We want to build a robot that drives itself round hospital wards when they're empty and blows a cold mist of disinfectant, either dilute hypochlorous acid or hydrogen peroxide. We sell through dealers, who install it and repair it with hand tools, so they need to get at the fuses and take it apart without special kit. Plan on 200 a year. It's a mid-priced professional machine: cost matters, but a leak on a ward costs us more. We're a sheet-metal shop with a small assembly bench. Every mould is bought outside, so only parts that we need by the hundreds each year can justify one.

It has to fit within 600 x 600 mm and 1.1 m high, weigh no more than 50 kg empty, and turn on the spot in a 750 mm circle beside a bed. It carries 9 L, puts out at least 1 L of mist an hour and runs for 3 hours on a charge. Cleaners refill it, so nothing they lift out may weigh over 3 kg full or need a tool or a plug pulled. If one container leaks completely, the liquid must stay on board. It should do 0.8 m/s on the level, climb and hold on a 1:12 ramp when full, cross 10 mm door sills and never drive down a stair. Staff work it standing, from a touch screen with its middle at least 750 mm up. There must be a hand stop that cuts the drives and the mist, and one person must still be able to push a stopped robot out of the way.

It parks itself on the charging dock that we already sell: 29.4 V, 5 A, through two spring fingers 5 mm wide, 80 and 99 mm above the floor, with an infrared beacon at about 55 mm. It may arrive 20 mm off to either side.

---

**What the ward asks of the drive**

1. **Load case.** I size for the limits: 50 kg empty plus 9 kg of liquid, 59 kg or 579 N. On 1:12 the slope takes 48 N, rolling at 0.02 takes 12 N, and 0.5 m/s² takes 30 N. That is 90 N, or 90 × 0.075 / 2 = 3.4 N m on each of two 150 mm wheels.

2. **Drive wheels in the middle, castors at the corners.** The base is 440 x 500 with R25 corners. Turning about its centre it sweeps 646 mm. With the drive wheels 150 mm toward one end, the far corners would sweep about 870 mm, over the 750 allowed. Six wheels on a rigid frame would leave the drive wheels hanging over a dip, so these move 10 mm up and down on guides. Two springs and the wheel's own weight put about 135 N on each tyre. The 90 N then needs a grip of 0.33.

3. **Motors inside the wheels.** The two wheel carriers leave 272 mm between them. Two geared motors, each about 100 mm long, would leave 72 mm, where the electronics shelf needs 196. Direct-drive hub motors give 5 N m rated and 12 peak against the 3.4 needed. Each axle is hollow steel, so the 7 mm motor lead leaves through its 9 mm bore.

4. **Brakes that close without power.** A spring-applied 4 N m brake in each hub gives 2 × 4 / 0.075 = 107 N at the floor, 2.2 times the 48 N of the ramp. The stop button breaks the current of both brakes and of the contactor for drives and mist. A held button under the head lifts the brakes, so one person can push the robot away.

**Seeing bed legs and stairs**

5. **Scanner in a slot through the body.** At the top of the robot it would look over footrests and bed frames. I put its beam 162 mm up, in an open slot from 148 to 174 mm. A 200 mm drive wheel would stand in that beam; a 150 mm one stays below it, and its guard enters the beam only in the last 3 mm of upward travel. Four posts, 14 mm thick, carry the body across the slot and hide 3.6° each; the cables beside one of them hide about as much again. The switch panel hides about 50° on the dock side, so the robot normally drives the other way.

6. **Stairs.** From 0.8 m/s it needs 0.8 × 0.1 + 0.8² / (2 × 1.2) = 0.35 m to stop. Two sensors in the head look 35° forward and see the floor at least 565 mm ahead of the leading castors. When it backs or turns, four floor sensors see 30 mm ahead. At 0.15 m/s it would need 25 of them, so it creeps at 0.1 m/s and needs 14. The sensors stand 9 mm further out than the tyres; further in, a wheel could drop unseen as the robot backs along an edge at a shallow angle.

**Nine litres in 3 kg lifts**

7. **Four tanks.** One tank weighs over 9 kg. Three of 3 L pass 3 kg with their plastic. Four of 2.25 L come to about 2.6 kg each with their lids.

8. **A basin under each tank.** An ultrasonic disc wants a steady depth, but a tank's level falls by 125 mm. So the disc sits in a shallow basin, where a float valve holds about 35 mm over it. The tank's own valve shuts when it is lifted. The fan, disc and lamp stay in the basin, which seats on spring contacts, so neither piece has a lead to unplug. Four 300 mL/h discs give 1.2 L/h.

9. **Spills run to one place.** A standpipe 9 mm above the working level drains each basin into its collar, and the collar drains through the deck into a 2.6 L pan. Empty, that holds a whole 2.25 L tank. A level switch stops the mist and calls for service; a hose with a tap drains the pan, but for a little that stays below the outlet.

**A screen at standing height**

10. **A flat mast.** Two aluminium extrusions, together 140 x 30, carry the head and hide the cables. A 150 N knock at the screen, 650 mm above the deck, gives 98 N m; over a section modulus of 11,000 mm³ that is 9 MPa. The four M6 screws in its foot stand 15 mm from its edge, and take 98 / 0.015 / 4 = 1,600 N each. The screen slopes at 40° and its middle is 858 mm up. The head swings open on hinges, and slack loops in its leads pay out.

**Making 200 a year**

- Chassis, skirts, deck, tray and head: laser-cut and folded steel, 1.2 to 6 mm, nearly all powder coated. The bands that wrap round folded plates have 0.5 mm of play a side for bends, weld and powder.
- Collar, basin, tank and lid: polypropylene, which stands both liquids. At 800 of each a year they justify moulds, and so do the four mast bars. All have draft and near-even walls.
- Drip pan: vacuum formed, since 200 shallow pans don't justify a mould. The stop cup, intercom and sensor holders are printed.
- Carriers and contact parts: milled. Posts, guides, axles and hubs: turned.
- Bought: motors, brakes, bearings, ball bushes, castors, 693 Wh battery, scanner, sensors, atomizers, fans, valves, tablet and computer.

**Assembly and service**

1. Bolt castors, bridges, pillars and guides to the floor plate.
2. Build the wheels into their carriers; add springs and yokes.
3. Fit the battery and electronics, then the cover with scanner and skirt.
4. Build the mast with its stop button, the pan and the rear box on the deck; set it on the posts.
5. Fit the tray, collars, basins and tanks, then the head.
6. Push in three keyed plugs behind the side hatch, where the fuses are too. With these plugs pulled and four pillar screws out, the whole body lifts off.

**Check against the brief**

- Size: met as drawn, 484 x 508 x 939 mm against 600 x 600 x 1,100. Turning circle: met as drawn, 646 mm against 750.
- Mass: estimated at 42 kg empty against 50; to be weighed.
- 9 L, and 3 kg a lift: met at 2.25 L a tank. Filled to the brim a tank would take about 2.8 L, which breaks the weight limit and overfills the pan. So its mist chimney ends at the 2.5 L level, 16 mm under the brim, where any more runs out at about 2.5 + 0.35 = 2.85 kg, and the lid's hood reaches down over it. No fill line is moulded; a label on the tank must give the 2.25 L level, and isn't in the model yet.
- Mist: 1.2 L/h rated; to be tested with both liquids. The atomizer's nickel-plated brass isn't shown to stand them; its supplier must confirm it or offer another metal.
- Run time: not shown. At 200 W, and shutting down at a tenth of its charge, three hours need 200 × 3 / 0.9 = 667 Wh. With 5 Ah cells the pack would hold 630 Wh and last 2.8 h; with 5.5 Ah cells it gives 693 × 0.9 / 200 = 3.1 h. That is 4% over, on an estimated draw and new cells; the draw must be measured, and a larger pack placed if it falls short.
- 0.8 m/s and the 1:12 ramp: met on torque and braking; grip on wet floors to be tested, with stiffer springs if it is under 0.33.
- 10 mm sills: partly missed. I expect it to cross with a run-up of 0.2 to 0.4 m/s, but from rest the 50 mm castors should stick at about 7 mm, and lower on a wet floor. Larger castors are the first remedy.
- Stairs: met by calculation, going forward and backing. At creeping speed 30 − 14 = 16 mm are left. Backing along an edge at a shallow angle, where the floor sensors stand only 9 mm outside the tyres, is the case to test first.
- Leak of one tank: met only with an empty pan, 2.6 L against 2.25, or 2.5 from an overfilled tank. Just before the level switch trips the pan already holds about 0.75 L; 0.75 + 2.5 = 3.25 L is too much for it, and the basin and collar floors must take the rest until the deck is raised as below. A leak above the collar's rim must also find the 1 mm gap round the canister, or the rim needs a raised lip. Both are to be tested. A leak in a basin is missed: it lets out the basin's own 0.6 L and up to 2.5 L from its tank, so the pan must hold 0.75 + 0.6 + 2.5 = 3.85 L. A deck about 13 mm higher makes room for that; the posts, rim, tray and mast that go with it have to be worked out.
- Screen height: met, 858 mm against 750.
- Dock: met on position. The contacts stand at 80 and 99 mm, with flat faces that reach 34 mm to either side, past the 20 mm error and half a finger, and an infrared receiver looks out through a slit at 55.5 mm. Homing is to be tested.
- Pushing away: met while the battery has charge, against about 12 N of rolling on the level; once the pack has cut itself off, the brakes stay shut until it is charged. That case is missed. The release button needs a small reserve battery, whose cells, charging and place have to be worked out.
- Stop: met. The stop button stands on the mast, between the bars and the intercom, 690 mm above the floor, where ISO 13850 asks for 0.6 to 1.7 m. On the skirt it would be at 98 mm, and staff would have to stoop for it.
- Hand-tool service: met for the fuses and the body, with 2 and 4 mm hex keys. The wheel bearings are pressed in, so dealers need whole wheels as spares; with the body and the electronics shelf off, a wheel should lift out on its carrier once its lead and spring yoke are undone, with 2.5 and 3 mm hex keys. That is to be tried. Cost: not costed; parts and moulds must be priced before release.
- Still open: there is no bumper, and in an emergency stop an empty robot nods on its springs until its trailing castors lift; how far it leans must be worked out with the longer base below. A contact strip round the skirt and the rear box, which stands out beyond it, must cut the drives at a touch, as the stop button does, with a gap where the robot meets its dock. From 0.8 m/s the brakes still take 59 × 0.8² / (2 × 107) = 0.18 m, so the force of a knock is to be measured. With the castors turned inward they touch 127 mm from the middle, and I expect the centre of mass about 14 mm toward the mast, so a pull of 412 N × 0.113 m / 0.86 m = 54 N at the screen tips it when empty, and less once it leans on its springs. The castors must move out on a longer base, with the floor sensors still ahead of them, until it bears a fifth of its weight there. At the mast's end that takes 0.2 × 0.86 − 0.113 = 0.06 m, at the dock's end 0.2 × 0.86 − 0.141 = 0.03 m, and the turning circle grows to about 730 mm; with the contact strip and larger castors, it and the length have to be worked out anew against their limits.

The model that follows doesn't have the larger castors, the longer base, the contact strip, the higher deck or the reserve battery yet. Please hold its release for all of them: those against tipping, collisions and leaks, and those for sills and pushing away.

design.py (build123d, millimetres) builds the pieces and their assembly, and ends with product, the parts list, where each made piece names the folder of its shop programs. Its other words: bodies: what moves as one, the first standing still; joins: how the copies of a body hold; joints: a tree, each at 0 in the pose drawn; holds_by: the pair that keeps a setting, or hand, or load; stops: copies that meet at the end of a range; followers: pushed along until they touch; rolls: how it runs on the floor; springs: their two ends; cables: drawn only; order: each copy with the way it comes from, and how far; show: about six seconds of the product at work; comes_out: pulls right out; along: threaded on before the wire is fixed; in_place: wound, tied or threaded where it sits; carries: the load of its use; yearly: how many are made in a year; spec: the ratings, loads, sizes and flows of such a product; drives: what moves each axis; tools: tool points with their payload. Part 1 of 5:

FILE: design.py
"""Hospital disinfection robot: a differential-drive base, four ultrasonic mist canisters and a mast with a touch screen."""
import functools
import math

from build123d import *


# Front (-x) and rear (+x, the mast) only name the ends: it drives mast first, where scanner and camera look, and backs onto its charger.
# Cleaning: lift a tank out and pull the standpipe, and its basin drains into the drip pan; the basin then lifts off its contacts by its air duct.
# The pan's hose unclips behind the right rim, and is drawn out through the scanner's slot to empty it.
# Service: a hatch in the right side opens on the fuses and on the three plugs that join body and chassis.
# With these pulled and the four pillar screws out (an angled key reaches them under the skirt), the whole body lifts off.

# ---------------------------------------------------------------- base
BASE_L, BASE_W, BASE_R = 440, 500, 25
SKIRT_Z, COVER_Z = 40, 148  # lower and upper edge of the skirt
RIM_Z, DECK_Z = 174, 211  # lower and upper edge of the deck's rim
THIN, PLATE, THICK = 1.5, 2, 4  # steel gauges
INNER_L, INNER_W, INNER_R = BASE_L - 2 * THIN, BASE_W - 2 * THIN, BASE_R - THIN
BAND_PLAY, BAND_HOLE = 0.5, 4  # a side between a folded plate and the band round it, and the band's holes for M3; both allow for bends, weld and powder, and the screws draw the band in
CLEAR = {3: 3.4, 4: 4.5, 5: 5.5, 6: 6.6}  # clearance holes
PITCH = {3: 0.5, 4: 0.7, 5: 0.8, 6: 1}
CLINCH = {3: 4.2, 4: 5.4}  # holes for self-clinching nuts and standoffs
FLOOR_Z = 48  # top of the floor plate
POST_X, POST_Y, POST_D, POST_H = 150, 167, 14, DECK_Z - PLATE - COVER_Z
PILLAR_D, PILLAR_H, PILLAR_THREAD = 16, COVER_Z - PLATE - FLOOR_Z, 18
SKIRT_SCREW_X, SKIRT_SCREW_Y, SKIRT_SCREW_Z = 154, 174, 139
RIM_SCREW_X, RIM_SCREW_Y, RIM_SCREW_Z = 149, 168, 197.5
RIM_LOW_SCREW_Y, RIM_LOW_SCREW_Z = 134, 189
SLIT_Z, SLIT_W, SIDE_SLIT_L, FRONT_SLIT_L = 55.5, 2, 98, 116  # slits low in the skirt: for air, and in front for the charger's beacon
GROMMET_HOLE = 25
RISER = (122, POST_Y)  # where the harness crosses the slot
PANEL_LEAD = (-140, 0)
TRAY_LEAD = (146, 0)  # where the mist board's leads pass the deck, behind the drip pan

# ---------------------------------------------------------------- limits of the controller, in mm/s and mm/s2
TOP_SPEED = 800  # mast first on the level, and only while both drop sensors see floor
SLOW_SPEED = 400  # on ramps, over sills, in tight turns and with dry basins
CREEP_SPEED = 100  # backing and turning on the spot, where only the cliff sensors watch
SLOWING = 1200  # every stop but the emergency stop; it pitches with 12 N m, and the trailing castors lift at 17
REACTION = 0.1  # seconds from a sensor to the wheels

# ---------------------------------------------------------------- drip pan under the deck, 2.6 L, more than a whole tank; depths from its flange's top
PAN_X, PAN, PAN_R, PAN_DEPTH, PAN_DRAFT, PAN_EDGE = -8, (240, 414), 20, 27, 5, 3
PAN_FLANGE, PAN_SCREW_OUT, PAN_SCREW_PITCH = 14, 9, 124
GUTTER_W, GUTTER_RAMP, GUTTER_DEPTH = 26, 24, 35  # along its right side
OUTLET_X, OUTLET_DEPTH, DRAIN_HOLE, SPOUT_SEAL = 88, 23, 14, 9.5
HOSE_D, HOSE_BORE, HOSE_L, HOSE_DROP, BARB_FROM, BARB_L = 11, 8, 170, 11, 9, 12  # the hose's length takes in both barbs
TAP_D, TAP_L, TAP_SPOUT, TAP_KEY, TAP_TURN = 15, 18, 10, 10, 90
HOSE_CLIP_FOOT, PAN_WASHER_T = 2.5, 0.5
PROBE_X, PROBE_D, PROBE_GAP = -66, 10, 7  # the level switch trips at 0.75 L; its tip stands above the bore of the outlet's barb, so draining clears it

# ---------------------------------------------------------------- castors
CASTOR_X, CASTOR_Y, CASTOR_H = 150, 110, 70
CASTOR_D, CASTOR_W, CASTOR_TRAIL = 50, 20, 23
CASTOR_PLATE, CASTOR_HOLES = 60, 48
CASTOR_TURNS = (80, 180, 0, 0)
CASTOR_OPENING = 86
BRIDGE_SPAN, BRIDGE_FOOT = 46, 66  # half sizes over the legs and over the feet
BRIDGE_W = 64  # the front two also locate the battery

# ---------------------------------------------------------------- hub wheels; z runs outward from the tyre's middle
WHEEL_D, WHEEL_W, TRACK = 150, 50, 392
AXLE_Z = WHEEL_D / 2
TYRE_SEAT, RIM_LIP, HUB_HALF, HUB_WALL = 108, 114, 22, 4
HUB_IN = HUB_HALF - HUB_WALL
TYRE_BOND = 0.05  # the tyre is bonded on its seat, and has these sizes as fitted
TYRE_RING, TYRE_RING_R = 126, 0.8  # a groove round each sidewall
DRUM_BORE, HUB_PCD = 94, 101
BRAKE_D, BRAKE_BORE, BRAKE_END = 71, 88, 36  # the brake, its room in the drum, and where that ends
DISC_D, DISC_IN, DISC_Z, DISC_T = 81, 50, 30.5, 2  # the brake's friction disc
DOWEL_D, DOWEL_L, DOWEL_PCD, DRUM_FACE = 4, 12, 77, 42  # three pins in the drum's face turn that disc
BEARING_D, BEARING_OD, BEARING_W = 17, 35, 10  # ball bearing 6003
BEARING_SEAT, BEARING_LIP, BOSS_D = BEARING_OD - 0.02, 30, 43  # the outer rings turn under load, and are pressed in
AXLE_SEAT, STATOR_SEAT = BEARING_D - 0.012, BEARING_D + 0.01  # ground to g6 under the inner rings, and to k6 under stator and brake
OUTER_BEARING, INNER_BEARING = BRAKE_END, -20  # where each one starts
STACK_LOW, STACK_HIGH, STATOR_D, COIL_END, STATOR_SLOTS = -8, 14, 81, 3, 27
MAGNET_LOW, MAGNET_HIGH = -9, 15
ENCODER_D, ENCODER_W, READ_HEAD, READ_GAP = 48, 5, 1, 0.8  # the chip reads the ring's rim, so end float doesn't change its gap
COLLAR_LOW, COLLAR_HIGH, AXLE_COLLAR = -9.8, 4.5, 22  # 0.2 short of the inner bearing, so that the cover never loads the balls
AXLE_IN, AXLE_OUT, AXLE_BORE, AXLE_FLATS = -63, 45.5, 9, 14
AXLE_SLIP, AXLE_STEP = 16.9, -23  # the inner end slips through its bearing
LEAD_WINDOW, LEAD_Z, WEB_HOLES = (12, 8), -2.5, 18  # where the motor lead's cores leave the axle, and the radius of the holes in the stator's web
KEY_B, KEY_L, KEY_DEPTH, KEY_Z = 5, 25, 3, 20  # key DIN 6885 A under stator and brake

# ---------------------------------------------------------------- suspension
TRAVEL = 10
BUSH_OD, BUSH_L, BUSH_GROOVES, BUSH_GROOVE, BUSH_ROOT = 21, 57, 46, 1.3, 20  # long linear ball bush, held by two circlips
CARRIER_L, CARRIER_W, CARRIER_R, CARRIER_LOW = 124, 28, 4, -6.2  # heights from the axle; the cap stands clear, and so squeezes the axle
CARRIER_HIGH = CARRIER_LOW + BUSH_GROOVES - 2 * BUSH_GROOVE
BUSH_Z = (CARRIER_LOW + CARRIER_HIGH - BUSH_L) / 2
CAP_L, CAP_H, CAP_SCREW_X, CAP_THREAD = 46, 6, 14, 12
DROOP_H, BUFFER_D, BUFFER_H = AXLE_Z + BUSH_Z - TRAVEL - FLOOR_Z, 15, 15
GUIDE_X, GUIDE_Y, GUIDE_D, GUIDE_THREAD = 48, 150, 12, 12.5
GUIDE_TOP = AXLE_Z + CARRIER_HIGH + TRAVEL + BUFFER_H
GUIDE_L, GUIDE_PILOT, GUIDE_PILOT_L, GUIDE_PLAY = GUIDE_TOP - FLOOR_Z, 9, 3.5, 0.02  # a pilot at each end stands in a reamed hole
SPRING_X, SPRING_POCKET, SPRING_POCKET_L = 18, 16.5, 24
SPRING_SEAT = AXLE_Z + CARRIER_HIGH - SPRING_POCKET_L
SPRING_WIRE, SPRING_OD, SPRING_COILS, SPRING_FREE, SPRING_L = 1.6, 15, 14, 75, GUIDE_TOP - SPRING_SEAT  # 51 N each: 135 N on a tyre
GUARD_R, GUARD_FACET, GUARD_W, GUARD_SCREWS, GUARD_SCREW_Z, GUARD_THREAD = WHEEL_D / 2 + 4, 30, 58, 63, 16, 8  # keeps fingers off the tyre; it shows 8 high in the slot
FLAT_FROM, FLAT_TO = GUIDE_Y - TRACK / 2 - CARRIER_W / 2 - 0.1, GUIDE_Y - TRACK / 2 + CARRIER_W / 2 + 0.1

# ---------------------------------------------------------------- electrics in the base
BATTERY_X, BATTERY = -113, (114, 154, 80)
PAD_T, PAD_SQUEEZED = 6, 4
BATTERY_TOP = FLOOR_Z + PAD_SQUEEZED + BATTERY[2]
STRAP_W, STRAP_FOOT = 50, 20
DRIVER, COMPUTER = (150, 97, 31), (104, 76, 30)  # over the ears, across, high
CONVERTER, REGULATOR, CONTACTOR, DOCK_RECEIVER = (74, 50, 22), (104, 58, 30), (60, 36, 36), (76, 16, 14)
HATCH_X, HATCH_Z, HATCH, HATCH_LAP = -130, 97, (96, 62), (12, 6)  # the window in the right side, and how far its cover laps
BRACKET_Y, BRACKET_W, BRACKET_TOP, BRACKET_FOOT = 192, 96, 124, 44  # behind it, the bracket for fuses and sockets
FUSE_BLOCK, FUSE_X, FUSE_PITCH = (52, 34, 22), -157, 10
CONNECTOR, SOCKET_XS, SOCKET_PROUD, SOCKET_BACK, PLUG_L = (10, 40), (-124, -108, -92), 6, 10, 10  # three differently keyed 24-way connectors
CLIP_X, CLIP_Y, CLIP_D, CLIP_W, CLIP_T, CLIP_SCREW_X, CLIP_END = 55, 84, 7, 10, 1.2, 11.5, 16.5  # P-clips that hold the motor leads
CLIP_H = 2 * CLIP_T + 0.2
EAR, EAR_T = 10, 2
SHELF_X, SHELF, SHELF_POSTS, SHELF_RISE = 25, (108, 196), (90, 180), 40
SHELF_Z = FLOOR_Z + SHELF_RISE + PLATE
BOARD_T, STANDOFF_L = 1.6, 10
CONTROLLER, CONTROLLER_HOLES, CONTROLLER_Y = (100, 80), (92, 72), -44
CONTROLLER_Z = SHELF_Z - PLATE + STANDOFF_L
CONTROLLER_PLUGS = {"supply": (-32, -33), "panel": (-17, -33), "left": (-2, -33), "stop": (16, -33), "coil": (33, -33),
                    "front": (-43, -14), "driver": (-43, 8), "rear": (43, -14), "mist": (43, 8), "right": (28, 33), "computer": (-3, 33),
                    "ahead": (43, 23), "floor": (12, 33), "brake": (-43, 23), "battery": (-32, 33), "release": (-18, 33)}
PLUG_H = 7

# ---------------------------------------------------------------- sensors and controls of the base
LIDAR_D, LIDAR_Z, LIDAR_BASE_H, LIDAR_H, LIDAR_PCD = 76, 130, 20, 41, 56
CRADLE_SPAN, CRADLE_FOOT, CRADLE_W = 44, 64, 70
LIDAR_SEAL, SEAL_T = 90, 1  # rubber sheet that closes the cover round the scanner
RANGER_D, RANGER_L, RANGER_Z = 16, 18, 92
END_RANGERS, SIDE_RANGERS = (97, 127), (135, 163)
WALL_SENSOR_D, WALL_SENSOR_Z = 18, 72
CLIFF_X, CLIFF_Y, DOCK_X = 203, 230, -207  # sensors that look down at the corners, and the charger's receiver behind the front slit
BARB = 0.5  # of the push-in sensors and sockets
CONTACT_L, CONTACT_W, CONTACT_T, CONTACT_PROUD = 70, 14, 10, 2.5
CONTACT_Z, CONTACT_PITCH, CONTACT_SCREWS, CONTACT_THREAD = 89.5, 19, 44, 5
BLOCK, BLOCK_R, BLOCK_STUDS, CONTACT_PLAY = (100, 46, 12), 4, 88, 0.3
POCKET = CONTACT_T - CONTACT_PROUD - THIN
STOP_Z, CUP_D, CUP_SCREWS = 690, 70, 86
CUP_DEPTH, CUP_FLOOR, CUP_EAR, CUP_H = 14, 3, 2.5, 35  # the mushroom stands 13 proud, with 18 for the fingers all round
STOP_HOLE, STOP_FLAT, STOP_TRAVEL = 16.2, 7, 4  # the flat takes the twist
STOP_POCKET = (17, 8)  # in the mast's rear, for the ends of the contact blocks
PANEL_X, PANEL_W, PANEL_H, PANEL_WING, PANEL_FOOT = -195, 140, 29, 45, 22
POWER_AT, RESET_AT, PORT_AT, DEBUG_AT = (21, 15), (-56, 16), (-23, 15), (56, 15)  # y, and height over the cover
PORT = (15, 8)
WAKE_X, WAKE_Z, JACK_D = -40, 184, 8

# ---------------------------------------------------------------- tray and centre housing
TRAY_X, TRAY_L, TRAY_W, TRAY_R, TRAY_Z, TRAY_T = -20.5, 375, 446, 20, 327, 1.2
TRAY_SCREW_IN = 15
TRAY_PILLAR_D, TRAY_PILLAR_H, TRAY_PILLAR_THREAD = 10, TRAY_Z - THIN - DECK_Z, 11
HOUSING_L, HOUSING_W, HOUSING_R, HOUSING_Z = 320, 57, 11.2, 472
HOUSING_SCREW_Y, HOUSING_SCREW_Z = 10, 464
HOUSING_EAVES, HOUSING_BITE = 1, 0.2  # how far the cap overhangs, and how far the wall's edge stands into its seal
SENSOR, SENSOR_X, SENSOR_SCREWS = (50, 36, 16), -112, 34
MIST_BOARD, MIST_BOARD_HOLES, MIST_BOARD_X = (200, 52), (192, 44), 16
MIST_BOARD_POSTS = [(-36, 5), (36, 5)]  # two more standoffs take the push on the plugs
MIST_PLUGS = {name: (x, -18) for name, x in (("sensor", -84), ("pan", -70), ("one", -50), ("two", -22), ("three", 6), ("four", 34), ("bus", 66), ("supply", 85))}

# ---------------------------------------------------------------- canisters; heights from the deck, +y is inboard
CAN_PITCH = (178, 245)
CORE_X, CORE_Y = 14, 23  # centres of the section's corners
WALL, DRAFT, BORE_DRAFT = 2.2, 1, 0.5
CAN_R, COLLAR_H = 57.5, 155  # corner radius of the canister at the collar's top
COLLAR_GAP, COLLAR_WALL, COLLAR_FLANGE = 1, 2, 5
COLLAR_FLOOR, COLLAR_FEET, FOOT_R, TOWER_H = 6.5, (76, 44), 4.5, 20  # two of the feet rise as towers, which keep their screws above any spill
GLAND_Y, GLAND_R, GLAND_H, INLET_PITCH, INLET_R = -46, 8, 21, 92, 14  # the ways in for the lead and for the fan's air end above any spill
DRAIN_Y, DRAIN_R, DRAIN_LOW, OVERFLOW_R, OVERFLOW_LOW, OVERFLOW_TOP = -66, 3, -5, 4.5, 31, 86  # the basin overflows into the collar's drain
STANDPIPE, STANDPIPE_LOW, STANDPIPE_GRIP, ORIFICE = (10, 7), 33, 0.4, 5  # the overflow pulls out; the orifice under it passes less than the collar's spout
COUPLER_D, COUPLER_Z, COUPLER_SLEEVE, COUPLER_SCREWS = 19, 24, 7, 28  # the contacts that feed the basin stand in the gland
COLLAR_KEY = (1.6, 6, 12)  # a rib that lets the basin down one way round only
BASIN_FOOT, BASIN_FLOOR, BASIN_RIM = COLLAR_FLOOR + WALL, 38, 104
DUCT_Y, DUCT_R, DUCT_TOP, FAN_Z, FAN_S, FAN_HOLES = 49, 17.6, 100, 30, 40, 32
LEAD_TUBE, LEAD_TUBE_R, LEAD_TUBE_TOP = (42, 30), 6, 96
LAMP_D, LAMP_L, CORE_D = 10, 10, 1.2  # the lamp plugs that tube, and shines up through the tank
ATOMIZER_D, ATOMIZER_HOLES, ATOMIZER_Z = 36, 38, 31
SLEEVE_BORE, SLEEVE_WALL, SLEEVE_LOW, SLEEVE_HIGH = ATOMIZER_D + 0.3, 2, 35, 43  # the basin's seat round the atomizer
SEAL_Z, SEAL_ROOT, SEAL_GROOVE = BASIN_FLOOR + WALL / 2, 32.3, 3.3  # groove for O-ring 32 x 2.5, squeezed radially by 21% in the floor's own plane
BOSS_R, PILOT = 3.1, 2.3  # for 2.9 tapping screws
VALVE_Y, VALVE_D, VALVE_NUT, VALVE_GROOVE = -40, 16, 4, 1.15  # the tank's valve
VALVE_TIP, VALVE_FLANGE, VALVE_NECK, VALVE_BORE, VALVE_PORT = 94, BASIN_RIM - 3, BASIN_RIM + 8, 10.5, 8
POPPET_LIFT, PIN_TOP, SPIGOT_SEAL_Z = 3, 98, 97  # the feed valve's pin holds the poppet open
SPIGOT_ROOT, SPIGOT_GROOVE = 12.8, 3  # groove for the spigot's lip ring
LIP_RING, LIP_T, LIP_HEEL = (SPIGOT_ROOT, 16.5, 2.8), 0.5, 0.8  # bore, across the free lip, high; it slips out so lightly that the basin stays down
POPPET_FOOT, POPPET_SPRING_L = 1.5, 10.5  # the spring is 20 long when free
FEED_FOOT, FEED_SCREWS, FEED_SEAT, FEED_BORE = 48, 45, 88, 3  # the basin's float valve
FLOAT_Z, FLOAT_LIFT, FLOAT_STEM = 66, 3, (4, 12)  # at level 77 the float presses on its seat with 27 mN, against 12 from a full tank
TANK_FOOT, KEY_RIB, TANK_LIFT = 92, (2, 5), 80  # the tank stands on a ring, whose notch fits the basin's rib one way round only
CHIMNEY_R, CHIMNEY_TOP, HOOD_R, HOOD_LOW, LID_LOW = 21, 245, 19.5, 238, 244  # the chimney ends at the 2.5 L level, and any more runs out
SCOOP_Y, SCOOP_LOW, SCOOP_R, CAN_TOP = -97.5, 263, 265, 316
NOTCH_W, NOTCH_Z, NOTCH_SLANT = 41, 297.5, 15
SLOTS, SLOT_RING, SLOT_L, SLOT_W = 84, 46, 12, 2.2
NOZZLE_D, NOZZLE_PITCH = 8, 28

# ---------------------------------------------------------------- mast and its fittings
MAST_X, MAST_D, MAST_W, MAST_SEAM, MAST_WALL, MAST_R = 195, 30, 140, 1.5, 3, 3
HEAD_Z, MAST_CAP_T, MAST_FOOT_T = 811, 6, 6
MAST_H = HEAD_Z - MAST_CAP_T - DECK_Z
MAST_PORTS, PORT_D, PORT_THREAD = (8.5, 62), 5, 20
MAST_WAY_Y, MAST_WAY = 35, (16, 34)  # cable way
MAST_COVER_T, MAST_COVER_D, MAST_SCREW_Y, MAST_SCREW_Z = 1, 24, 33, (250, 775)
MAST_HOLE_Y, MAST_HOLE_Z = 34, 572  # two spare holes between the bars
FOOT_SCREW = (190, 207)
BAR_L, BAR_W, BAR_H, BAR_Z, BAR_PITCH, BAR_SCREW_Y = 128, 20, 7, 525.5, 31, 35
BAR_WALL, INSERT_D, INSERT_L = 1.8, 4, 4  # heat-set insert M3
INTERCOM, INTERCOM_Z, INTERCOM_FACE, INTERCOM_SCREWS = (113, 42, 24), 760, 3, (104, 33)
KNOB_Y, GRILLE_Y, INTERCOM_PITCH, INTERCOM_SEAM, INTERCOM_SLOT_Y, INTERCOM_SLOT = -14, 20, 4.5, -7, 42, (4, 12)
INTERCOM_WALL, INTERCOM_FIXING, INTERCOM_BORE = 2, 70, 12
BOX_W, BOX_D, BOX_H, BOX_Z, BOX_BAND = 230, 42, 98, 177, 28
BOX_SLOTS, BOX_SLOT_L, BOX_SLOT_W, BOX_SCREW_Y = (-73, -40, -24, -8, 8, 29, 58), 22, 8, 89
ROUTER_SCREW_Y, ROUTER_SCREW_Z = 80, 195
ROUTER_WINDOW, ROUTER_WINDOW_Y, ROUTER_WINDOW_Z, WINDOW_LIP, ROUTER_BAY = (40, 18), -36, 190, 2, 3  # the plugs' way through the rim
RJ45, RJ45_X, DC_PLUG, DC_PLUG_X, PLUG_GRIP = (11.7, 8, 14), 7, (5.5, 9.5), -10, 20  # an RJ45 plug and a 5.5 x 2.1 barrel plug

# ---------------------------------------------------------------- head; x and z from the middle of the mast's top
HEAD_W, HEAD_FRONT, HEAD_REAR, HEAD_TOP = 264, -146, 25, 128
SCREEN_TILT, SCREEN_RUN, KNEE_Z, LIP_Z = 40, 100, 3, -2.5
BROW = (-86, 101.5)
CHIN_X, NAPE_Z = -42, 78
CHIN_GAP = 2  # lets the back swing past the head's floor
SCREEN_END = (HEAD_REAR - SCREEN_RUN, KNEE_Z + SCREEN_RUN * math.tan(math.radians(SCREEN_TILT)))
FACE_LINE = [(HEAD_FRONT, HEAD_TOP), (BROW[0], HEAD_TOP), BROW, SCREEN_END, (HEAD_REAR, KNEE_Z), (HEAD_REAR, LIP_Z)]
BACK_LINE = [(CHIN_X, 0), (HEAD_FRONT, NAPE_Z), (HEAD_FRONT, HEAD_TOP - THIN - 0.2)]
WINDOW, WINDOW_R, WINDOW_UP = (214, 102), 8, 69
TABLET_STUD_Y, TABLET_STUDS_UP, TABLET_EAR_T = 116, (55, 100), 2.5
TABLET_PORTS_UP, LOOP_UP, LOOP_DEPTH, LOOP_RISE = 50, 56, 21, 3  # the sockets in the tablet's back, and the slack loops of their leads, which rise clear of the floor's edge
CAMERA_D, SPEAKER_Y, SPEAKER_Z, GRILLE_HOLE, GRILLE_PITCH = 10, 84, 114, 1.8, 3.5
LUG, LUG_TOP_Z, LUG_FLOOR_X = (14, 13, 3), 119, (-28, 10)
LUG_Y = HEAD_W / 2 - THIN - LUG[1] / 2
HINGE_Y, HINGE_L, HINGE_D, HINGE_PIN_L, HINGE_TIP = 68, 30, 5, 10, 1.8
HINGE_AXIS = (HEAD_REAR - 1, LIP_Z - HINGE_D / 2)
STAY_LOW, STAY_HIGH, STAY_L, STAY_D, EYE_T = (-30, 66), (-70, 45), 150, 1.5, 0.8  # wire stays, from x, y on the floor to x, z on the cheek; taut with the head 90 degrees open
DROP_AT, DROP_TILT, DROP_SPLAY = (-19, 90), 35, 10  # two sensors look through the head's floor at the tyres' tracks, 600 ahead of the castors
DROP_D, DROP_FACE, DROP_RIB, DROP_SEAT, DROP_BACK, DROP_WINDOW = 12, 0, 6, 14, 20, (20, 13)  # lengths up the beam from the floor's top; the head's back swings over them
HOLDER_W, HOLDER_EAR, HOLDER_EAR_T, HOLDER_SCREWS = 18, 20, 2.4, (15.5, 5)
RELEASE_AT = (-29, 48)  # under the head, where the pushing hand holds it: the button that lifts the brakes

UP, DOWN, FRONT, REAR, LEFT, RIGHT = (0, 0, 1), (0, 0, -1), (-1, 0, 0), (1, 0, 0), (0, -1, 0), (0, 1, 0)
ON, UNDER = (Align.CENTER, Align.CENTER, Align.MIN), (Align.CENTER, Align.CENTER, Align.MAX)
BOTH = (-1, 1)


# ================================================================ where everything sits
def seat(x, y, z, facing=UP):
    """A place whose z points the given way; on a wall its x lies level."""
    along = Vector(UP).cross(Vector(facing)) if abs(facing[2]) < 0.999 else Vector(REAR)
    return Location(Plane((x, y, z), x_dir=along, z_dir=facing))


def grid(length, width, z=0.0, facing=UP):
    return [seat(a * length / 2, b * width / 2, z, facing) for a in BOTH for b in BOTH]


def pair(length, z=0.0, facing=UP):
    return [seat(a * length / 2, 0, z, facing) for a in BOTH]


def on_each(places, local):
    return [place * spot for place in places for spot in local]


def on_ends(ys, z, ends=BOTH):
    return [seat(a * BASE_L / 2, y, z, (a, 0, 0)) for a in ends for y in ys]


def on_sides(xs, z):
    return [seat(x, b * BASE_W / 2, z, (0, b, 0)) for b in BOTH for x in xs]


def on_line(a, b, share):
    """A place on the head's outside, between two corners of its profile."""
    run = Vector(b[0] - a[0], 0, b[1] - a[1])
    out = run.cross(Vector(RIGHT)).normalized()
    return seat(a[0] + share * run.X, 0, a[1] + share * run.Z, tuple(out))


def ear_seats(size, count):
    """The screws of a cased unit, on its two ears."""
    return pair(size[0] - EAR, EAR_T) if count == 2 else grid(size[0] - EAR, size[1] - 20, EAR_T)


SIDES = [Rot(0, 0, 180), Rot(0, 0, 0)]  # left, right
HUBS = on_each(SIDES, [Location(Plane((0, TRACK / 2, AXLE_Z), x_dir=REAR, z_dir=RIGHT))])
CARRIERS = on_each(SIDES, [Pos(0, GUIDE_Y, AXLE_Z)])
CASTORS = grid(2 * CASTOR_X, 2 * CASTOR_Y, CASTOR_H)
FORKS = [place * Rot(0, 0, turn) for place, turn in zip(CASTORS, CASTOR_TURNS)]
CANS = [Location((TRAY_X + a * CAN_PITCH[0] / 2, b * CAN_PITCH[1] / 2, DECK_Z), (0, 0, 90 + 90 * b)) for a in BOTH for b in BOTH]
TRAY, HOUSING = Pos(TRAY_X, 0, 0), Pos(TRAY_X, 0, HOUSING_Z)
HEAD = Pos(MAST_X, 0, HEAD_Z)
SCREEN, FACET, NAPE = on_line(SCREEN_END, (HEAD_REAR, KNEE_Z), 1), on_line(BROW, SCREEN_END, 0.5), on_line(*BACK_LINE[:2], 0.5)
CONTACT_BLOCK = seat(-INNER_L / 2, 0, CONTACT_Z, FRONT)
STOP = seat(MAST_X + MAST_D / 2 + CUP_H, 0, STOP_Z, REAR)
INTERCOM_AT = seat(MAST_X + MAST_D / 2, 0, INTERCOM_Z, REAR)
BOX = Pos(BASE_L / 2, 0, BOX_Z)
MAST_ENDS = [Pos(0, b * y, 0) for b in BOTH for y in MAST_PORTS]
BRIDGE_SCREWS = grid(2 * BRIDGE_FOOT - 15, CASTOR_PLATE - 20, FLOOR_Z + THICK - CASTOR_H)
GUARD_SEATS = [seat(a * GUARD_SCREWS / 2, CARRIER_W / 2, GUARD_SCREW_Z, RIGHT) for a in BOTH]
CASTOR_SCREWS = grid(CASTOR_HOLES, CASTOR_HOLES, -2, DOWN)
CAP_SCREWS = pair(2 * CAP_SCREW_X, -AXLE_FLATS / 2 - CAP_H, DOWN)
HUB_SCREWS = [Rot(0, 0, 30 + 60 * k) * seat(HUB_PCD / 2, 0, -HUB_HALF, DOWN) for k in range(6)]
COLLAR_SCREWS = grid(*COLLAR_FEET, TOWER_H)[1:3]
FEED_SEATS = [Pos(0, VALVE_Y, 0) * spot for spot in pair(FEED_SCREWS, FEED_FOOT + 2)]
DRAINS = [Pos((can * Pos(0, DRAIN_Y, 0)).position) for can in CANS]
DRIP_PAN = Pos(PAN_X, 0, DECK_Z - PLATE - SEAL_T)
PAN_SEATS = [seat(a * (PAN[0] / 2 + PAN_SCREW_OUT), (k - 1.5) * PAN_SCREW_PITCH, -WALL, DOWN) for a in BOTH for k in range(4)]
PAN_SEATS += [seat(-a * PAN_SCREW_PITCH / 2, b * (PAN[1] / 2 + PAN_SCREW_OUT), -WALL, DOWN) for b in BOTH for a in BOTH]  # the last one carries the hose's clip
OUTLET = Pos(OUTLET_X, PAN[1] / 2, 0) * Rot(-PAN_DRAFT, 0, 0) * seat(0, 0, -OUTLET_DEPTH, LEFT)
DRAIN_TAP = DRIP_PAN * OUTLET * Pos(-BARB_FROM - HOSE_L - TAP_L / 2, 0, -HOSE_DROP) * Rot(180, 0, 0)
COUPLERS = on_each(CANS, [Pos(0, GLAND_Y, 0)])
COUPLER_SEATS = pair(COUPLER_SCREWS, ATOMIZER_Z - 3, DOWN)
ROUTER_PORTS = seat(BASE_L / 2, ROUTER_WINDOW_Y, ROUTER_WINDOW_Z, FRONT)
HOLDERS = [Location((DROP_AT[0], b * DROP_AT[1], THICK), (0, 0, b * DROP_SPLAY)) for b in BOTH]
HOLDER_SEATS = [Pos(HOLDER_SCREWS[0], b * HOLDER_SCREWS[1], HOLDER_EAR_T) for b in BOTH]
UP_THE_BEAM = Rot(0, -DROP_TILT, 0)
CONTROLLER_FEET = grid(*CONTROLLER_HOLES, -STANDOFF_L)
MIST_BOARD_FEET = grid(*MIST_BOARD_HOLES, -STANDOFF_L) + [Pos(*post, -STANDOFF_L) for post in MIST_BOARD_POSTS]
DOWELS = [Rot(0, 0, 120 * k) * Pos(DOWEL_PCD / 2, 0, DRUM_FACE) for k in range(3)]
HATCH_AT = seat(HATCH_X, BASE_W / 2, HATCH_Z, RIGHT)
INTERCOM_FRONT = INTERCOM_AT * Pos(0, 0, INTERCOM[2] - INTERCOM_FACE)
STAY_EYES = [HEAD * Pos(STAY_LOW[0], b * STAY_LOW[1], THICK) for b in BOTH]
STAY_EYES += [HEAD * seat(STAY_HIGH[0], b * (HEAD_W / 2 - THIN), STAY_HIGH[1], (0, -b, 0)) * Rot(0, 0, -90) for b in BOTH]
FAN_SCREWS = [seat(a * FAN_HOLES / 2, DUCT_Y + a * FAN_HOLES / 2, FAN_Z - 10, DOWN) for a in BOTH]
ATOMIZER_SCREWS = grid(ATOMIZER_HOLES, ATOMIZER_HOLES, ATOMIZER_Z - 3, DOWN)
CONTACT_SEATS = [Pos(0, b * CONTACT_PITCH / 2, -POCKET) for b in BOTH]
BACK_SCREWS = [place * Pos(-b * LUG_Y, 0, 0) for place in (seat(HEAD_FRONT, 0, LUG_TOP_Z, FRONT), NAPE) for b in BOTH]
FLOOR_LUGS = [Location(Plane((x, b * LUG_Y, 0), x_dir=LEFT, z_dir=DOWN)) for x in LUG_FLOOR_X for b in BOTH]
TABLET_STUDS = [Pos(b * TABLET_STUD_Y, up, 0) * Rot(180, 0, 0) for b in BOTH for up in TABLET_STUDS_UP]
SPEAKERS = [seat(BROW[0] - THIN, b * SPEAKER_Y, SPEAKER_Z, REAR) for b in BOTH]
TRAY_CORNERS = (TRAY_L - 2 * TRAY_SCREW_IN, TRAY_W - 2 * TRAY_SCREW_IN)


def on_panel(spot):
    return seat(PANEL_X, spot[0], COVER_Z + spot[1], FRONT)


PLACES = {
    "Floor plate": [Pos(0, 0, FLOOR_Z)],
    "Castor bridge": CASTORS, "Castor plate": CASTORS, "Castor fork": FORKS, "Castor wheel": FORKS,
    "Bridge screw": on_each(CASTORS, BRIDGE_SCREWS), "Castor screw": on_each(CASTORS, CASTOR_SCREWS),
    "Castor nut": on_each(CASTORS, grid(CASTOR_HOLES, CASTOR_HOLES, THICK)),
    "Pillar": grid(2 * POST_X, 2 * POST_Y, FLOOR_Z), "Pillar screw": grid(2 * POST_X, 2 * POST_Y, FLOOR_Z - THICK, DOWN),
    "Guide": on_each(CARRIERS, pair(2 * GUIDE_X, FLOOR_Z - AXLE_Z)),
    "Guide washer": on_each(CARRIERS, pair(2 * GUIDE_X, FLOOR_Z - THICK - AXLE_Z, DOWN)) + on_each(CARRIERS, pair(2 * GUIDE_X, GUIDE_TOP + THICK - AXLE_Z)),
    "Guide foot screw": on_each(CARRIERS, pair(2 * GUIDE_X, FLOOR_Z - THICK - 1 - AXLE_Z, DOWN)),
    "Guide top screw": on_each(CARRIERS, pair(2 * GUIDE_X, GUIDE_TOP + THICK + 1 - AXLE_Z)),
    "Spring": on_each(CARRIERS, pair(2 * SPRING_X, SPRING_SEAT - AXLE_Z)), "Spring peg": on_each(CARRIERS, pair(2 * SPRING_X, GUIDE_TOP - AXLE_Z, DOWN)),
    "Spring yoke": on_each(CARRIERS, [Pos(0, 0, GUIDE_TOP - AXLE_Z)]),
    "Buffer screw": on_each(CARRIERS, [Pos(0, 0, GUIDE_TOP + THICK - AXLE_Z)]),
    "Carrier": CARRIERS, "Axle cap": on_each(CARRIERS, [Pos(0, 0, -AXLE_FLATS / 2 - CAP_H)]), "Cap screw": on_each(CARRIERS, CAP_SCREWS),
    "Guard screw": on_each(CARRIERS, [spot * Pos(0, 0, THIN) for spot in GUARD_SEATS]),
    "Lead clip": [Location((CLIP_X, b * CLIP_Y, FLOOR_Z), (0, 0, 180)) for b in BOTH],
    "Bush": on_each(CARRIERS, pair(2 * GUIDE_X, BUSH_Z)),
    "Bush circlip": on_each(CARRIERS, [side * spot for side in SIDES for spot in (seat(GUIDE_X, 0, CARRIER_HIGH), seat(GUIDE_X, 0, CARRIER_LOW, DOWN))]),
    "Key": on_each(HUBS, [Location(Plane((0, KEY_DEPTH - BEARING_D / 2, KEY_Z), x_dir=UP, z_dir=LEFT))]),
    "Lead sleeve": on_each(HUBS, [Location(Plane((0, -AXLE_BORE / 2, LEAD_Z), x_dir=UP, z_dir=LEFT))]),
    "Bearing": on_each(HUBS, [Pos(0, 0, OUTER_BEARING), Pos(0, 0, INNER_BEARING)]),
    "Hub screw": on_each(HUBS, HUB_SCREWS), "Brake pin": on_each(HUBS, [spot * Rot(180, 0, 0) for spot in DOWELS]),
    "Battery pad": [Pos(BATTERY_X, 0, FLOOR_Z)], "Battery": [Pos(BATTERY_X, 0, FLOOR_Z + PAD_SQUEEZED)],
    "Strap screw": on_each([Pos(BATTERY_X, 0, FLOOR_Z)], grid(BATTERY[0] + 2 * STRAP_FOOT - 10, STRAP_W - 20, PLATE)),
    "Motor driver": [Location((SHELF_X, 0, FLOOR_Z), (0, 0, 90))], "Converter": [Location((172, 0, FLOOR_Z), (0, 0, 90))],
    "Contactor": [Location((116, -20, FLOOR_Z), (0, 0, 90))], "Regulator": [Pos(-138, -212, FLOOR_Z)], "Dock receiver": [Location((DOCK_X, 0, FLOOR_Z), (0, 0, 90))],
    "Cliff sensor": grid(2 * CLIFF_X, 2 * CLIFF_Y, FLOOR_Z - THICK, DOWN),
    "Service bracket": [Pos(HATCH_X, BRACKET_Y, FLOOR_Z)], "Bracket screw": on_each([Pos(HATCH_X, BRACKET_Y + BRACKET_FOOT - 7, FLOOR_Z)], pair(BRACKET_W - 16, PLATE)),
    "Fuse block": [seat(FUSE_X, BRACKET_Y, HATCH_Z, RIGHT) * Rot(0, 0, 90)], "Harness socket": [seat(x, BRACKET_Y, HATCH_Z, RIGHT) for x in SOCKET_XS],
    "Hatch": [HATCH_AT], "Hatch screw": on_each([HATCH_AT], grid(HATCH[0] + HATCH_LAP[0], HATCH[1] - 10, THIN)),
    "Shelf": [Pos(SHELF_X, 0, SHELF_Z)], "Computer": [Pos(SHELF_X, 45, SHELF_Z)],
    "Shelf standoff": on_each([Pos(SHELF_X, 0, FLOOR_Z)], grid(*SHELF_POSTS)),
    "Shelf screw": on_each([Pos(SHELF_X, 0, 0)], grid(*SHELF_POSTS, FLOOR_Z - THICK, DOWN) + grid(*SHELF_POSTS, SHELF_Z)),
    "Controller board": [Pos(SHELF_X, CONTROLLER_Y, CONTROLLER_Z)],
    "Mist board": [HOUSING * seat(MIST_BOARD_X, 0, -STANDOFF_L, DOWN)],
    "Base cover": [Pos(0, 0, COVER_Z)], "Skirt": [Pos(0, 0, SKIRT_Z)],
    "Skirt screw": on_sides((-SKIRT_SCREW_X, 0, SKIRT_SCREW_X), SKIRT_SCREW_Z) + on_ends((-SKIRT_SCREW_Y, 0, SKIRT_SCREW_Y), SKIRT_SCREW_Z),
    "Lidar": [Pos(0, 0, LIDAR_Z)], "Cradle screw": grid(CRADLE_W - 20, 2 * CRADLE_FOOT - 14, COVER_Z),
    "Lidar screw": [Rot(0, 0, 120 * k) * seat(LIDAR_PCD / 2, 0, LIDAR_Z - PLATE, DOWN) for k in range(3)],
    "Ranger": on_ends([b * y for b in BOTH for y in END_RANGERS], RANGER_Z) + on_sides(SIDE_RANGERS, RANGER_Z),
    "Wall sensor": on_sides([sum(SIDE_RANGERS) / 2], WALL_SENSOR_Z),
    "Contact block": [CONTACT_BLOCK], "Charging contact": on_each([CONTACT_BLOCK], CONTACT_SEATS),
    "Contact screw": on_each([CONTACT_BLOCK], grid(CONTACT_SCREWS, CONTACT_PITCH, -BLOCK[2], DOWN)),
    "Block stud": on_each([CONTACT_BLOCK], pair(BLOCK_STUDS, THIN, DOWN)), "Block nut": on_each([CONTACT_BLOCK], pair(BLOCK_STUDS, -BLOCK[2], DOWN)),
    "Stop cup": [STOP], "Cup screw": on_each([STOP], pair(CUP_SCREWS, CUP_EAR - CUP_H)), "Stop": [STOP * Pos(0, 0, -CUP_DEPTH)],
    "Switch panel": [Pos(PANEL_X, 0, COVER_Z)], "Panel screw": [Pos(PANEL_X + PANEL_FOOT - 7, b * 40, COVER_Z + THIN) for b in BOTH],
    "Power button": [on_panel(POWER_AT)], "Small button": [on_panel(RESET_AT), seat(WAKE_X, -BASE_W / 2, WAKE_Z, LEFT)],
    "Service port": [on_panel(PORT_AT), on_panel(DEBUG_AT)], "Charge socket": [seat(0, -BASE_W / 2, WAKE_Z, LEFT)],
    "Grommet": [Pos(*RISER, COVER_Z), Pos(*PANEL_LEAD, COVER_Z), Pos(*TRAY_LEAD, DECK_Z)], "Spout grommet": DRAINS, "Lidar seal": [Pos(0, 0, COVER_Z)],
    "Drip pan": [DRIP_PAN], "Pan washer": on_each([DRIP_PAN], PAN_SEATS[:-1]), "Hose clip": [DRIP_PAN * PAN_SEATS[-1]],
    "Pan nut": [DRIP_PAN * spot * seat(0, 0, -WALL - SEAL_T - PLATE, DOWN) for spot in PAN_SEATS],
    "Drain elbow": [DRIP_PAN * OUTLET], "Drain tap": [DRAIN_TAP], "Level switch": [Pos(PROBE_X, 0, DECK_Z)],
    "Front post": grid(2 * POST_X, 2 * POST_Y, COVER_Z)[:2], "Rear post": grid(2 * POST_X, 2 * POST_Y, COVER_Z)[2:],
    "Post screw": grid(2 * POST_X, 2 * POST_Y, DECK_Z),
    "Deck plate": [Pos(0, 0, DECK_Z)], "Deck rim": [Pos(0, 0, RIM_Z)],
    "Rim screw": on_sides((-RIM_SCREW_X, 0, RIM_SCREW_X), RIM_SCREW_Z) + on_ends((-RIM_SCREW_Y, RIM_SCREW_Y), RIM_SCREW_Z)
    + on_ends([0], RIM_SCREW_Z, [-1]) + on_ends((-RIM_LOW_SCREW_Y, RIM_LOW_SCREW_Y), RIM_LOW_SCREW_Z),
    "Mast foot": [Pos(MAST_X, 0, DECK_Z - PLATE)], "Foot screw": [Pos(FOOT_SCREW[0], b * FOOT_SCREW[1], DECK_Z) for b in BOTH],
    "Mast": [Pos(MAST_X, 0, DECK_Z)], "Mast cap": [HEAD],
    "Mast bottom screw": [spot * seat(MAST_X, 0, DECK_Z - PLATE - MAST_FOOT_T, DOWN) for spot in MAST_ENDS],
    "Mast top screw": on_each([HEAD * Pos(0, 0, THICK)], MAST_ENDS),
    "Mast cover screw": [seat(MAST_X - MAST_D / 2 - MAST_COVER_T, b * MAST_SCREW_Y, z, FRONT) for b in BOTH for z in MAST_SCREW_Z],
    "Bar": [seat(MAST_X + MAST_D / 2, 0, BAR_Z + k * BAR_PITCH, REAR) for k in range(4)],
    "Intercom box": [INTERCOM_AT], "Mast grommet": [INTERCOM_AT * Pos(GRILLE_Y, 0, 0), seat(MAST_X + MAST_D / 2, GRILLE_Y, STOP_Z, REAR)], "Intercom screw": on_each([INTERCOM_AT], pair(INTERCOM_FIXING, INTERCOM_WALL)),

    "Intercom plate": [INTERCOM_FRONT], "Intercom plate screw": on_each([INTERCOM_FRONT], grid(*INTERCOM_SCREWS, INTERCOM_FACE)),
    "Volume control": [INTERCOM_FRONT * Pos(KNOB_Y, 0, 0)], "Microphone": [INTERCOM_FRONT * Pos(GRILLE_Y + 3 * INTERCOM_PITCH, 3 * INTERCOM_PITCH, 0)],
    "Speaker": [INTERCOM_FRONT * Pos(GRILLE_Y, 0, 0), *on_each([HEAD], SPEAKERS)],
    "Router": [BOX], "Router screw": [seat(INNER_L / 2 - BAND_PLAY - PLATE, b * ROUTER_SCREW_Y, ROUTER_SCREW_Z, FRONT) for b in BOTH],
    "Hood screw": [BOX * Pos(14, b * BOX_SCREW_Y, BOX_H) for b in BOTH],
    "Router grommet": [ROUTER_PORTS], "Network plug": [ROUTER_PORTS * Pos(RJ45_X, 0, -ROUTER_BAY)], "Router plug": [ROUTER_PORTS * Pos(DC_PLUG_X, 0, -ROUTER_BAY)],
    "Tray wall": [TRAY * Pos(0, 0, DECK_Z)], "Tray lid": [TRAY * Pos(0, 0, TRAY_Z)],
    "Tray pillar": on_each([TRAY], grid(*TRAY_CORNERS, DECK_Z)),
    "Tray screw": on_each([TRAY], grid(*TRAY_CORNERS, DECK_Z - PLATE, DOWN) + grid(*TRAY_CORNERS, TRAY_Z)),
    "Housing lid": [HOUSING], "Housing cap": [HOUSING * Pos(0, 0, SEAL_T)], "Humidity sensor": [HOUSING * Pos(SENSOR_X, 0, SEAL_T + THIN)],
    "Housing screw": [seat(TRAY_X + a * HOUSING_L / 2, b * HOUSING_SCREW_Y, HOUSING_SCREW_Z, (a, 0, 0)) for a in BOTH for b in BOTH],
    "Sensor screw": on_each([HOUSING * Pos(SENSOR_X, 0, 0)], pair(SENSOR_SCREWS, -THIN, DOWN)),
    "Collar screw": on_each(CANS, COLLAR_SCREWS), "Fan": on_each(CANS, [seat(0, DUCT_Y, FAN_Z, DOWN)]),
    "Fan screw": on_each(CANS, FAN_SCREWS), "Atomizer screw": on_each(CANS, ATOMIZER_SCREWS),
    "Atomizer seal": on_each(CANS, [Pos(0, 0, SEAL_Z)]), "Feed valve": on_each(CANS, [Pos(0, VALVE_Y, 0)]),
    "Feed valve screw": on_each(CANS, FEED_SEATS), "Valve seal": on_each(CANS, [Pos(0, VALVE_Y, BASIN_RIM - VALVE_GROOVE / 2)]),
    "Spigot seal": on_each(CANS, [Pos(0, VALVE_Y, SPIGOT_SEAL_Z)]), "Poppet spring": on_each(CANS, [Pos(0, VALVE_Y, PIN_TOP + POPPET_FOOT)]),
    "Lamp": on_each(CANS, [Pos(*LEAD_TUBE, LEAD_TUBE_TOP)]), "Duckbill": on_each(CANS, [Pos(0, DRAIN_Y, OVERFLOW_LOW)]),
    "Standpipe": on_each(CANS, [Pos(0, DRAIN_Y, 0)]), "Basin plug screw": on_each(COUPLERS, COUPLER_SEATS),
    "Sensor holder": on_each([HEAD], HOLDERS), "Holder screw": on_each([HEAD], on_each(HOLDERS, HOLDER_SEATS)), "Drop sensor": on_each([HEAD], on_each(HOLDERS, [UP_THE_BEAM])),
    "Release button": [HEAD * seat(*RELEASE_AT, 0, DOWN)],
    "Stay eye": STAY_EYES, "Stay screw": on_each(STAY_EYES[:2], [Pos(0, 0, EYE_T)]),
    "Stay stud": on_each(STAY_EYES[2:], [Pos(0, 0, -THIN)]), "Stay nut": on_each(STAY_EYES[2:], [Pos(0, 0, EYE_T)]),
    "Head": [HEAD], "Head cheek": [HEAD * Pos(0, b * (HEAD_W - THIN) / 2, 0) for b in BOTH],
    "Head lug": on_each([HEAD], [spot * Pos(0, 0, -THIN) for spot in BACK_SCREWS] + [spot * Pos(0, 0, -THICK) for spot in FLOOR_LUGS]),
    "Back screw": on_each([HEAD], BACK_SCREWS), "Head lock screw": on_each([HEAD], FLOOR_LUGS),
    "Hinge": [HEAD * Pos(HINGE_AXIS[0], b * HINGE_Y, HINGE_AXIS[1]) for b in BOTH],
    "Tablet": [HEAD * SCREEN * Pos(0, WINDOW_UP, -THIN)], "Camera": [HEAD * FACET],
    "Tablet stud": on_each([HEAD * SCREEN], TABLET_STUDS),
    "Tablet nut": on_each([HEAD * SCREEN * Pos(0, 0, -THIN - TABLET_EAR_T)], TABLET_STUDS),
}
PLACES["Unit screw"] = [spot for name, size, count in (("Motor driver", DRIVER, 4), ("Converter", CONVERTER, 2), ("Regulator", REGULATOR, 2), ("Contactor", CONTACTOR, 2),
                                                       ("Dock receiver", DOCK_RECEIVER, 2)) for spot in on_each(PLACES[name], ear_seats(size, count))]
PLACES["Fuse block screw"] = on_each(PLACES["Fuse block"], ear_seats(FUSE_BLOCK, 2))
PLACES["Computer screw"] = on_each(PLACES["Computer"], ear_seats(COMPUTER, 4))
PLACES["Board standoff"] = on_each(PLACES["Controller board"], CONTROLLER_FEET) + on_each(PLACES["Mist board"], MIST_BOARD_FEET)
PLACES["Board screw"] = on_each(PLACES["Board standoff"], [Pos(0, 0, STANDOFF_L + BOARD_T)])
PLACES["Bar screw"] = on_each(PLACES["Bar"], pair(2 * BAR_SCREW_Y, -MAST_WALL, DOWN))
PLACES["Bar insert"] = on_each(PLACES["Bar"], pair(2 * BAR_SCREW_Y, 0, DOWN))
PLACES["Clip washer"] = on_each(PLACES["Lead clip"], [Pos(CLIP_SCREW_X, 0, CLIP_H)])
PLACES["Clip screw"] = on_each(PLACES["Clip washer"], [Pos(0, 0, 0.8)])
PLACES["Pan screw"] = on_each(PLACES["Pan washer"], [Pos(0, 0, PAN_WASHER_T)]) + on_each(PLACES["Hose clip"], [Pos(0, 0, HOSE_CLIP_FOOT)])
CLINCHED = {  # nut: its screws, the thickness between head and nut, and the sheet that it is pressed into
    "Skirt nut": ("Skirt screw", THIN + BAND_PLAY + PLATE, "Base cover"), "Panel nut": ("Panel screw", THIN + PLATE, "Base cover"), "Cradle nut": ("Cradle screw", 2 * PLATE, "Lidar cradle"),
    "Computer nut": ("Computer screw", EAR_T + PLATE, "Shelf"), "Rim nut": ("Rim screw", THIN + BAND_PLAY + PLATE, "Deck plate"), "Collar nut": ("Collar screw", TOWER_H + PLATE, "Deck plate"),
    "Housing nut": ("Housing screw", TRAY_T + BAND_PLAY + THIN, "Housing lid"), "Hatch nut": ("Hatch screw", 2 * THIN, "Skirt"),
    "Fuse block nut": ("Fuse block screw", EAR_T + PLATE, "Service bracket")}
PLACES.update({nut: on_each(PLACES[screw], [seat(0, 0, -grip, DOWN)]) for nut, (screw, grip, _) in CLINCHED.items()})


def seen_from(piece, *names):
    """The places of those pieces, in the coordinates of this one."""
    return [PLACES[piece][0].inverse() * spot for name in names for spot in PLACES[name]]


# ================================================================ features that many pieces share
def bore(places, d, depth, start=0.0):
    """Round holes down the z of each place, from start to depth."""
    with Locations(*[place * Pos(0, 0, -start) for place in places]):
        Cylinder(d / 2, depth - start, align=UNDER, mode=Mode.SUBTRACT)


def through(places, d):
    """Holes through a level plate, under or over each place."""
    bore([Pos(place.position.X, place.position.Y, 7) for place in places], d, 14)


def spin(points):
    """A turned body from its half section, as (radius, z)."""
    with BuildPart() as body:
        with BuildSketch(Plane.XZ):
            Polygon(*points, align=None)
        revolve(axis=Axis.Z)
    return body.part


def offset_line(points, distance):
    """The open line that runs that far to the right of these points."""
    normals = [(Vector(b) - Vector(a)).normalized().cross(Vector(UP)) for a, b in zip(points, points[1:])]
    pairs = zip([normals[0], *normals], [*normals, normals[-1]])
    return [tuple(Vector(p) + (m + n) * (distance / (1 + m.dot(n))))[:2] for p, (m, n) in zip(points, pairs)]


def sheet_section(points, t, radius=None):
    """Section of a folded sheet. One face follows the points, and the metal lies to their right."""
    radius, other = radius or t, offset_line(points, t)
    with BuildSketch() as section:
        outline = [*points, *other[::-1]][::-1]
        Polygon(*outline, align=None)
        for k in range(1, len(points) - 1):
            turns_left = (Vector(points[k]) - Vector(points[k - 1])).cross(Vector(points[k + 1]) - Vector(points[k])).Z > 0
            for corner, r in ((points[k], radius + t * (not turns_left)), (other[k], radius + t * turns_left)):
                fillet(section.vertices().sort_by_distance(corner)[0], r)
    return section.sketch


def hat(span, foot, top, low, t):
    """Section of a hat bracket: its upper face lies at top between the legs, and at low on the feet."""
    return sheet_section([(-foot, low), (-span, low), (-span, top), (span, top), (span, low), (foot, low)], t)


def flange(root, out, toward, length, height, t, ears=(0, 0)):
    """A square bend of inner radius t and its leg. root: the middle of the bend's start, on the outer face; ears widen the leg."""
    frame = Plane(root, x_dir=out, z_dir=Vector(out).cross(Vector(toward)))
    with BuildPart() as leg:
        with BuildSketch(frame):
            with Locations((0, 2 * t)):
                Circle(2 * t)
                Circle(t, mode=Mode.SUBTRACT)
            Rectangle(2 * t, 2 * t, align=Align.MIN, mode=Mode.INTERSECT)
        extrude(amount=length / 2, both=True)
        with Locations(frame.location * Pos(t, 2 * t, -length / 2 - ears[0])):
            Box(t, height - 2 * t, length + sum(ears), align=Align.MIN)
    return leg.part


def flanged_plate(length, width, corner, t, flanges):
    """A plate under z = 0 that slips into a band of that inner size; flanges (way, length, height) fold down between reliefs."""
    length, width = length - 2 * BAND_PLAY, width - 2 * BAND_PLAY
    with BuildPart() as plate:
        with BuildSketch():
            RectangleRounded(length, width, corner - BAND_PLAY)
            for way, span, _ in flanges:
                start = (length if way[0] else width) / 2 - 2 * t
                with Locations(Rot(0, 0, math.degrees(math.atan2(way[1], way[0]))) * Pos(start, 0)):
                    Rectangle(3 * t, span + t, align=(Align.MIN, Align.CENTER), mode=Mode.SUBTRACT)
                    with Locations((t, (span + t) / 2), (t, -(span + t) / 2)):
                        SlotOverall(4 * t, t, mode=Mode.SUBTRACT)
        extrude(amount=-t)
        for way, span, height in flanges:
            add(flange(Vector(way) * ((length if way[0] else width) / 2 - 2 * t), way, DOWN, span, height, t))
    return plate.part


def band(length, width, corner, t, height):
    """A strip rolled round four corners; its seam is welded and ground flush."""
    with BuildPart() as wall:
        with BuildSketch():
            RectangleRounded(length, width, corner)
            RectangleRounded(length - 2 * t, width - 2 * t, corner - t, mode=Mode.SUBTRACT)
        extrude(amount=height)
    return wall.part


def rod(d, length, thread=0, deep=0, hole=0):
    """A turned rod with broken edges, tapped at both ends or drilled through."""
    with BuildPart() as bar:
        Cylinder(d / 2, length, align=ON)
        chamfer(bar.edges().filter_by(GeomType.CIRCLE), 0.5)
        if hole:
            bore([Pos(0, 0, length)], hole, length)
        else:
            for end in (Pos(0, 0, length), Rot(180, 0, 0)):
                add(end * tapped_hole(thread, deep), mode=Mode.SUBTRACT)
    return bar.part


def drill_depth(m, deep):
    return deep + 3.5 * PITCH[m]


def tapped_hole(m, deep):
    """A blind thread under z = 0, and the tap drill's hole beyond it."""
    core, end = (m - PITCH[m]) / 2, drill_depth(m, deep)
    return spin([(0, 0), (m / 2, 0), (m / 2, -deep), (core, -deep), (core, -end), (0, -end - 0.6 * core)])


def ring(outer, inner, low, high):
    return spin([(inner / 2, low), (outer / 2, low), (outer / 2, high), (inner / 2, high)])


def cone(r, wide, narrow, draft=BORE_DRAFT):
    """A moulded pin or boss, of radius r at its wide end."""
    return spin([(0, wide), (r, wide), (r - abs(narrow - wide) * math.tan(math.radians(draft)), narrow), (0, narrow)])
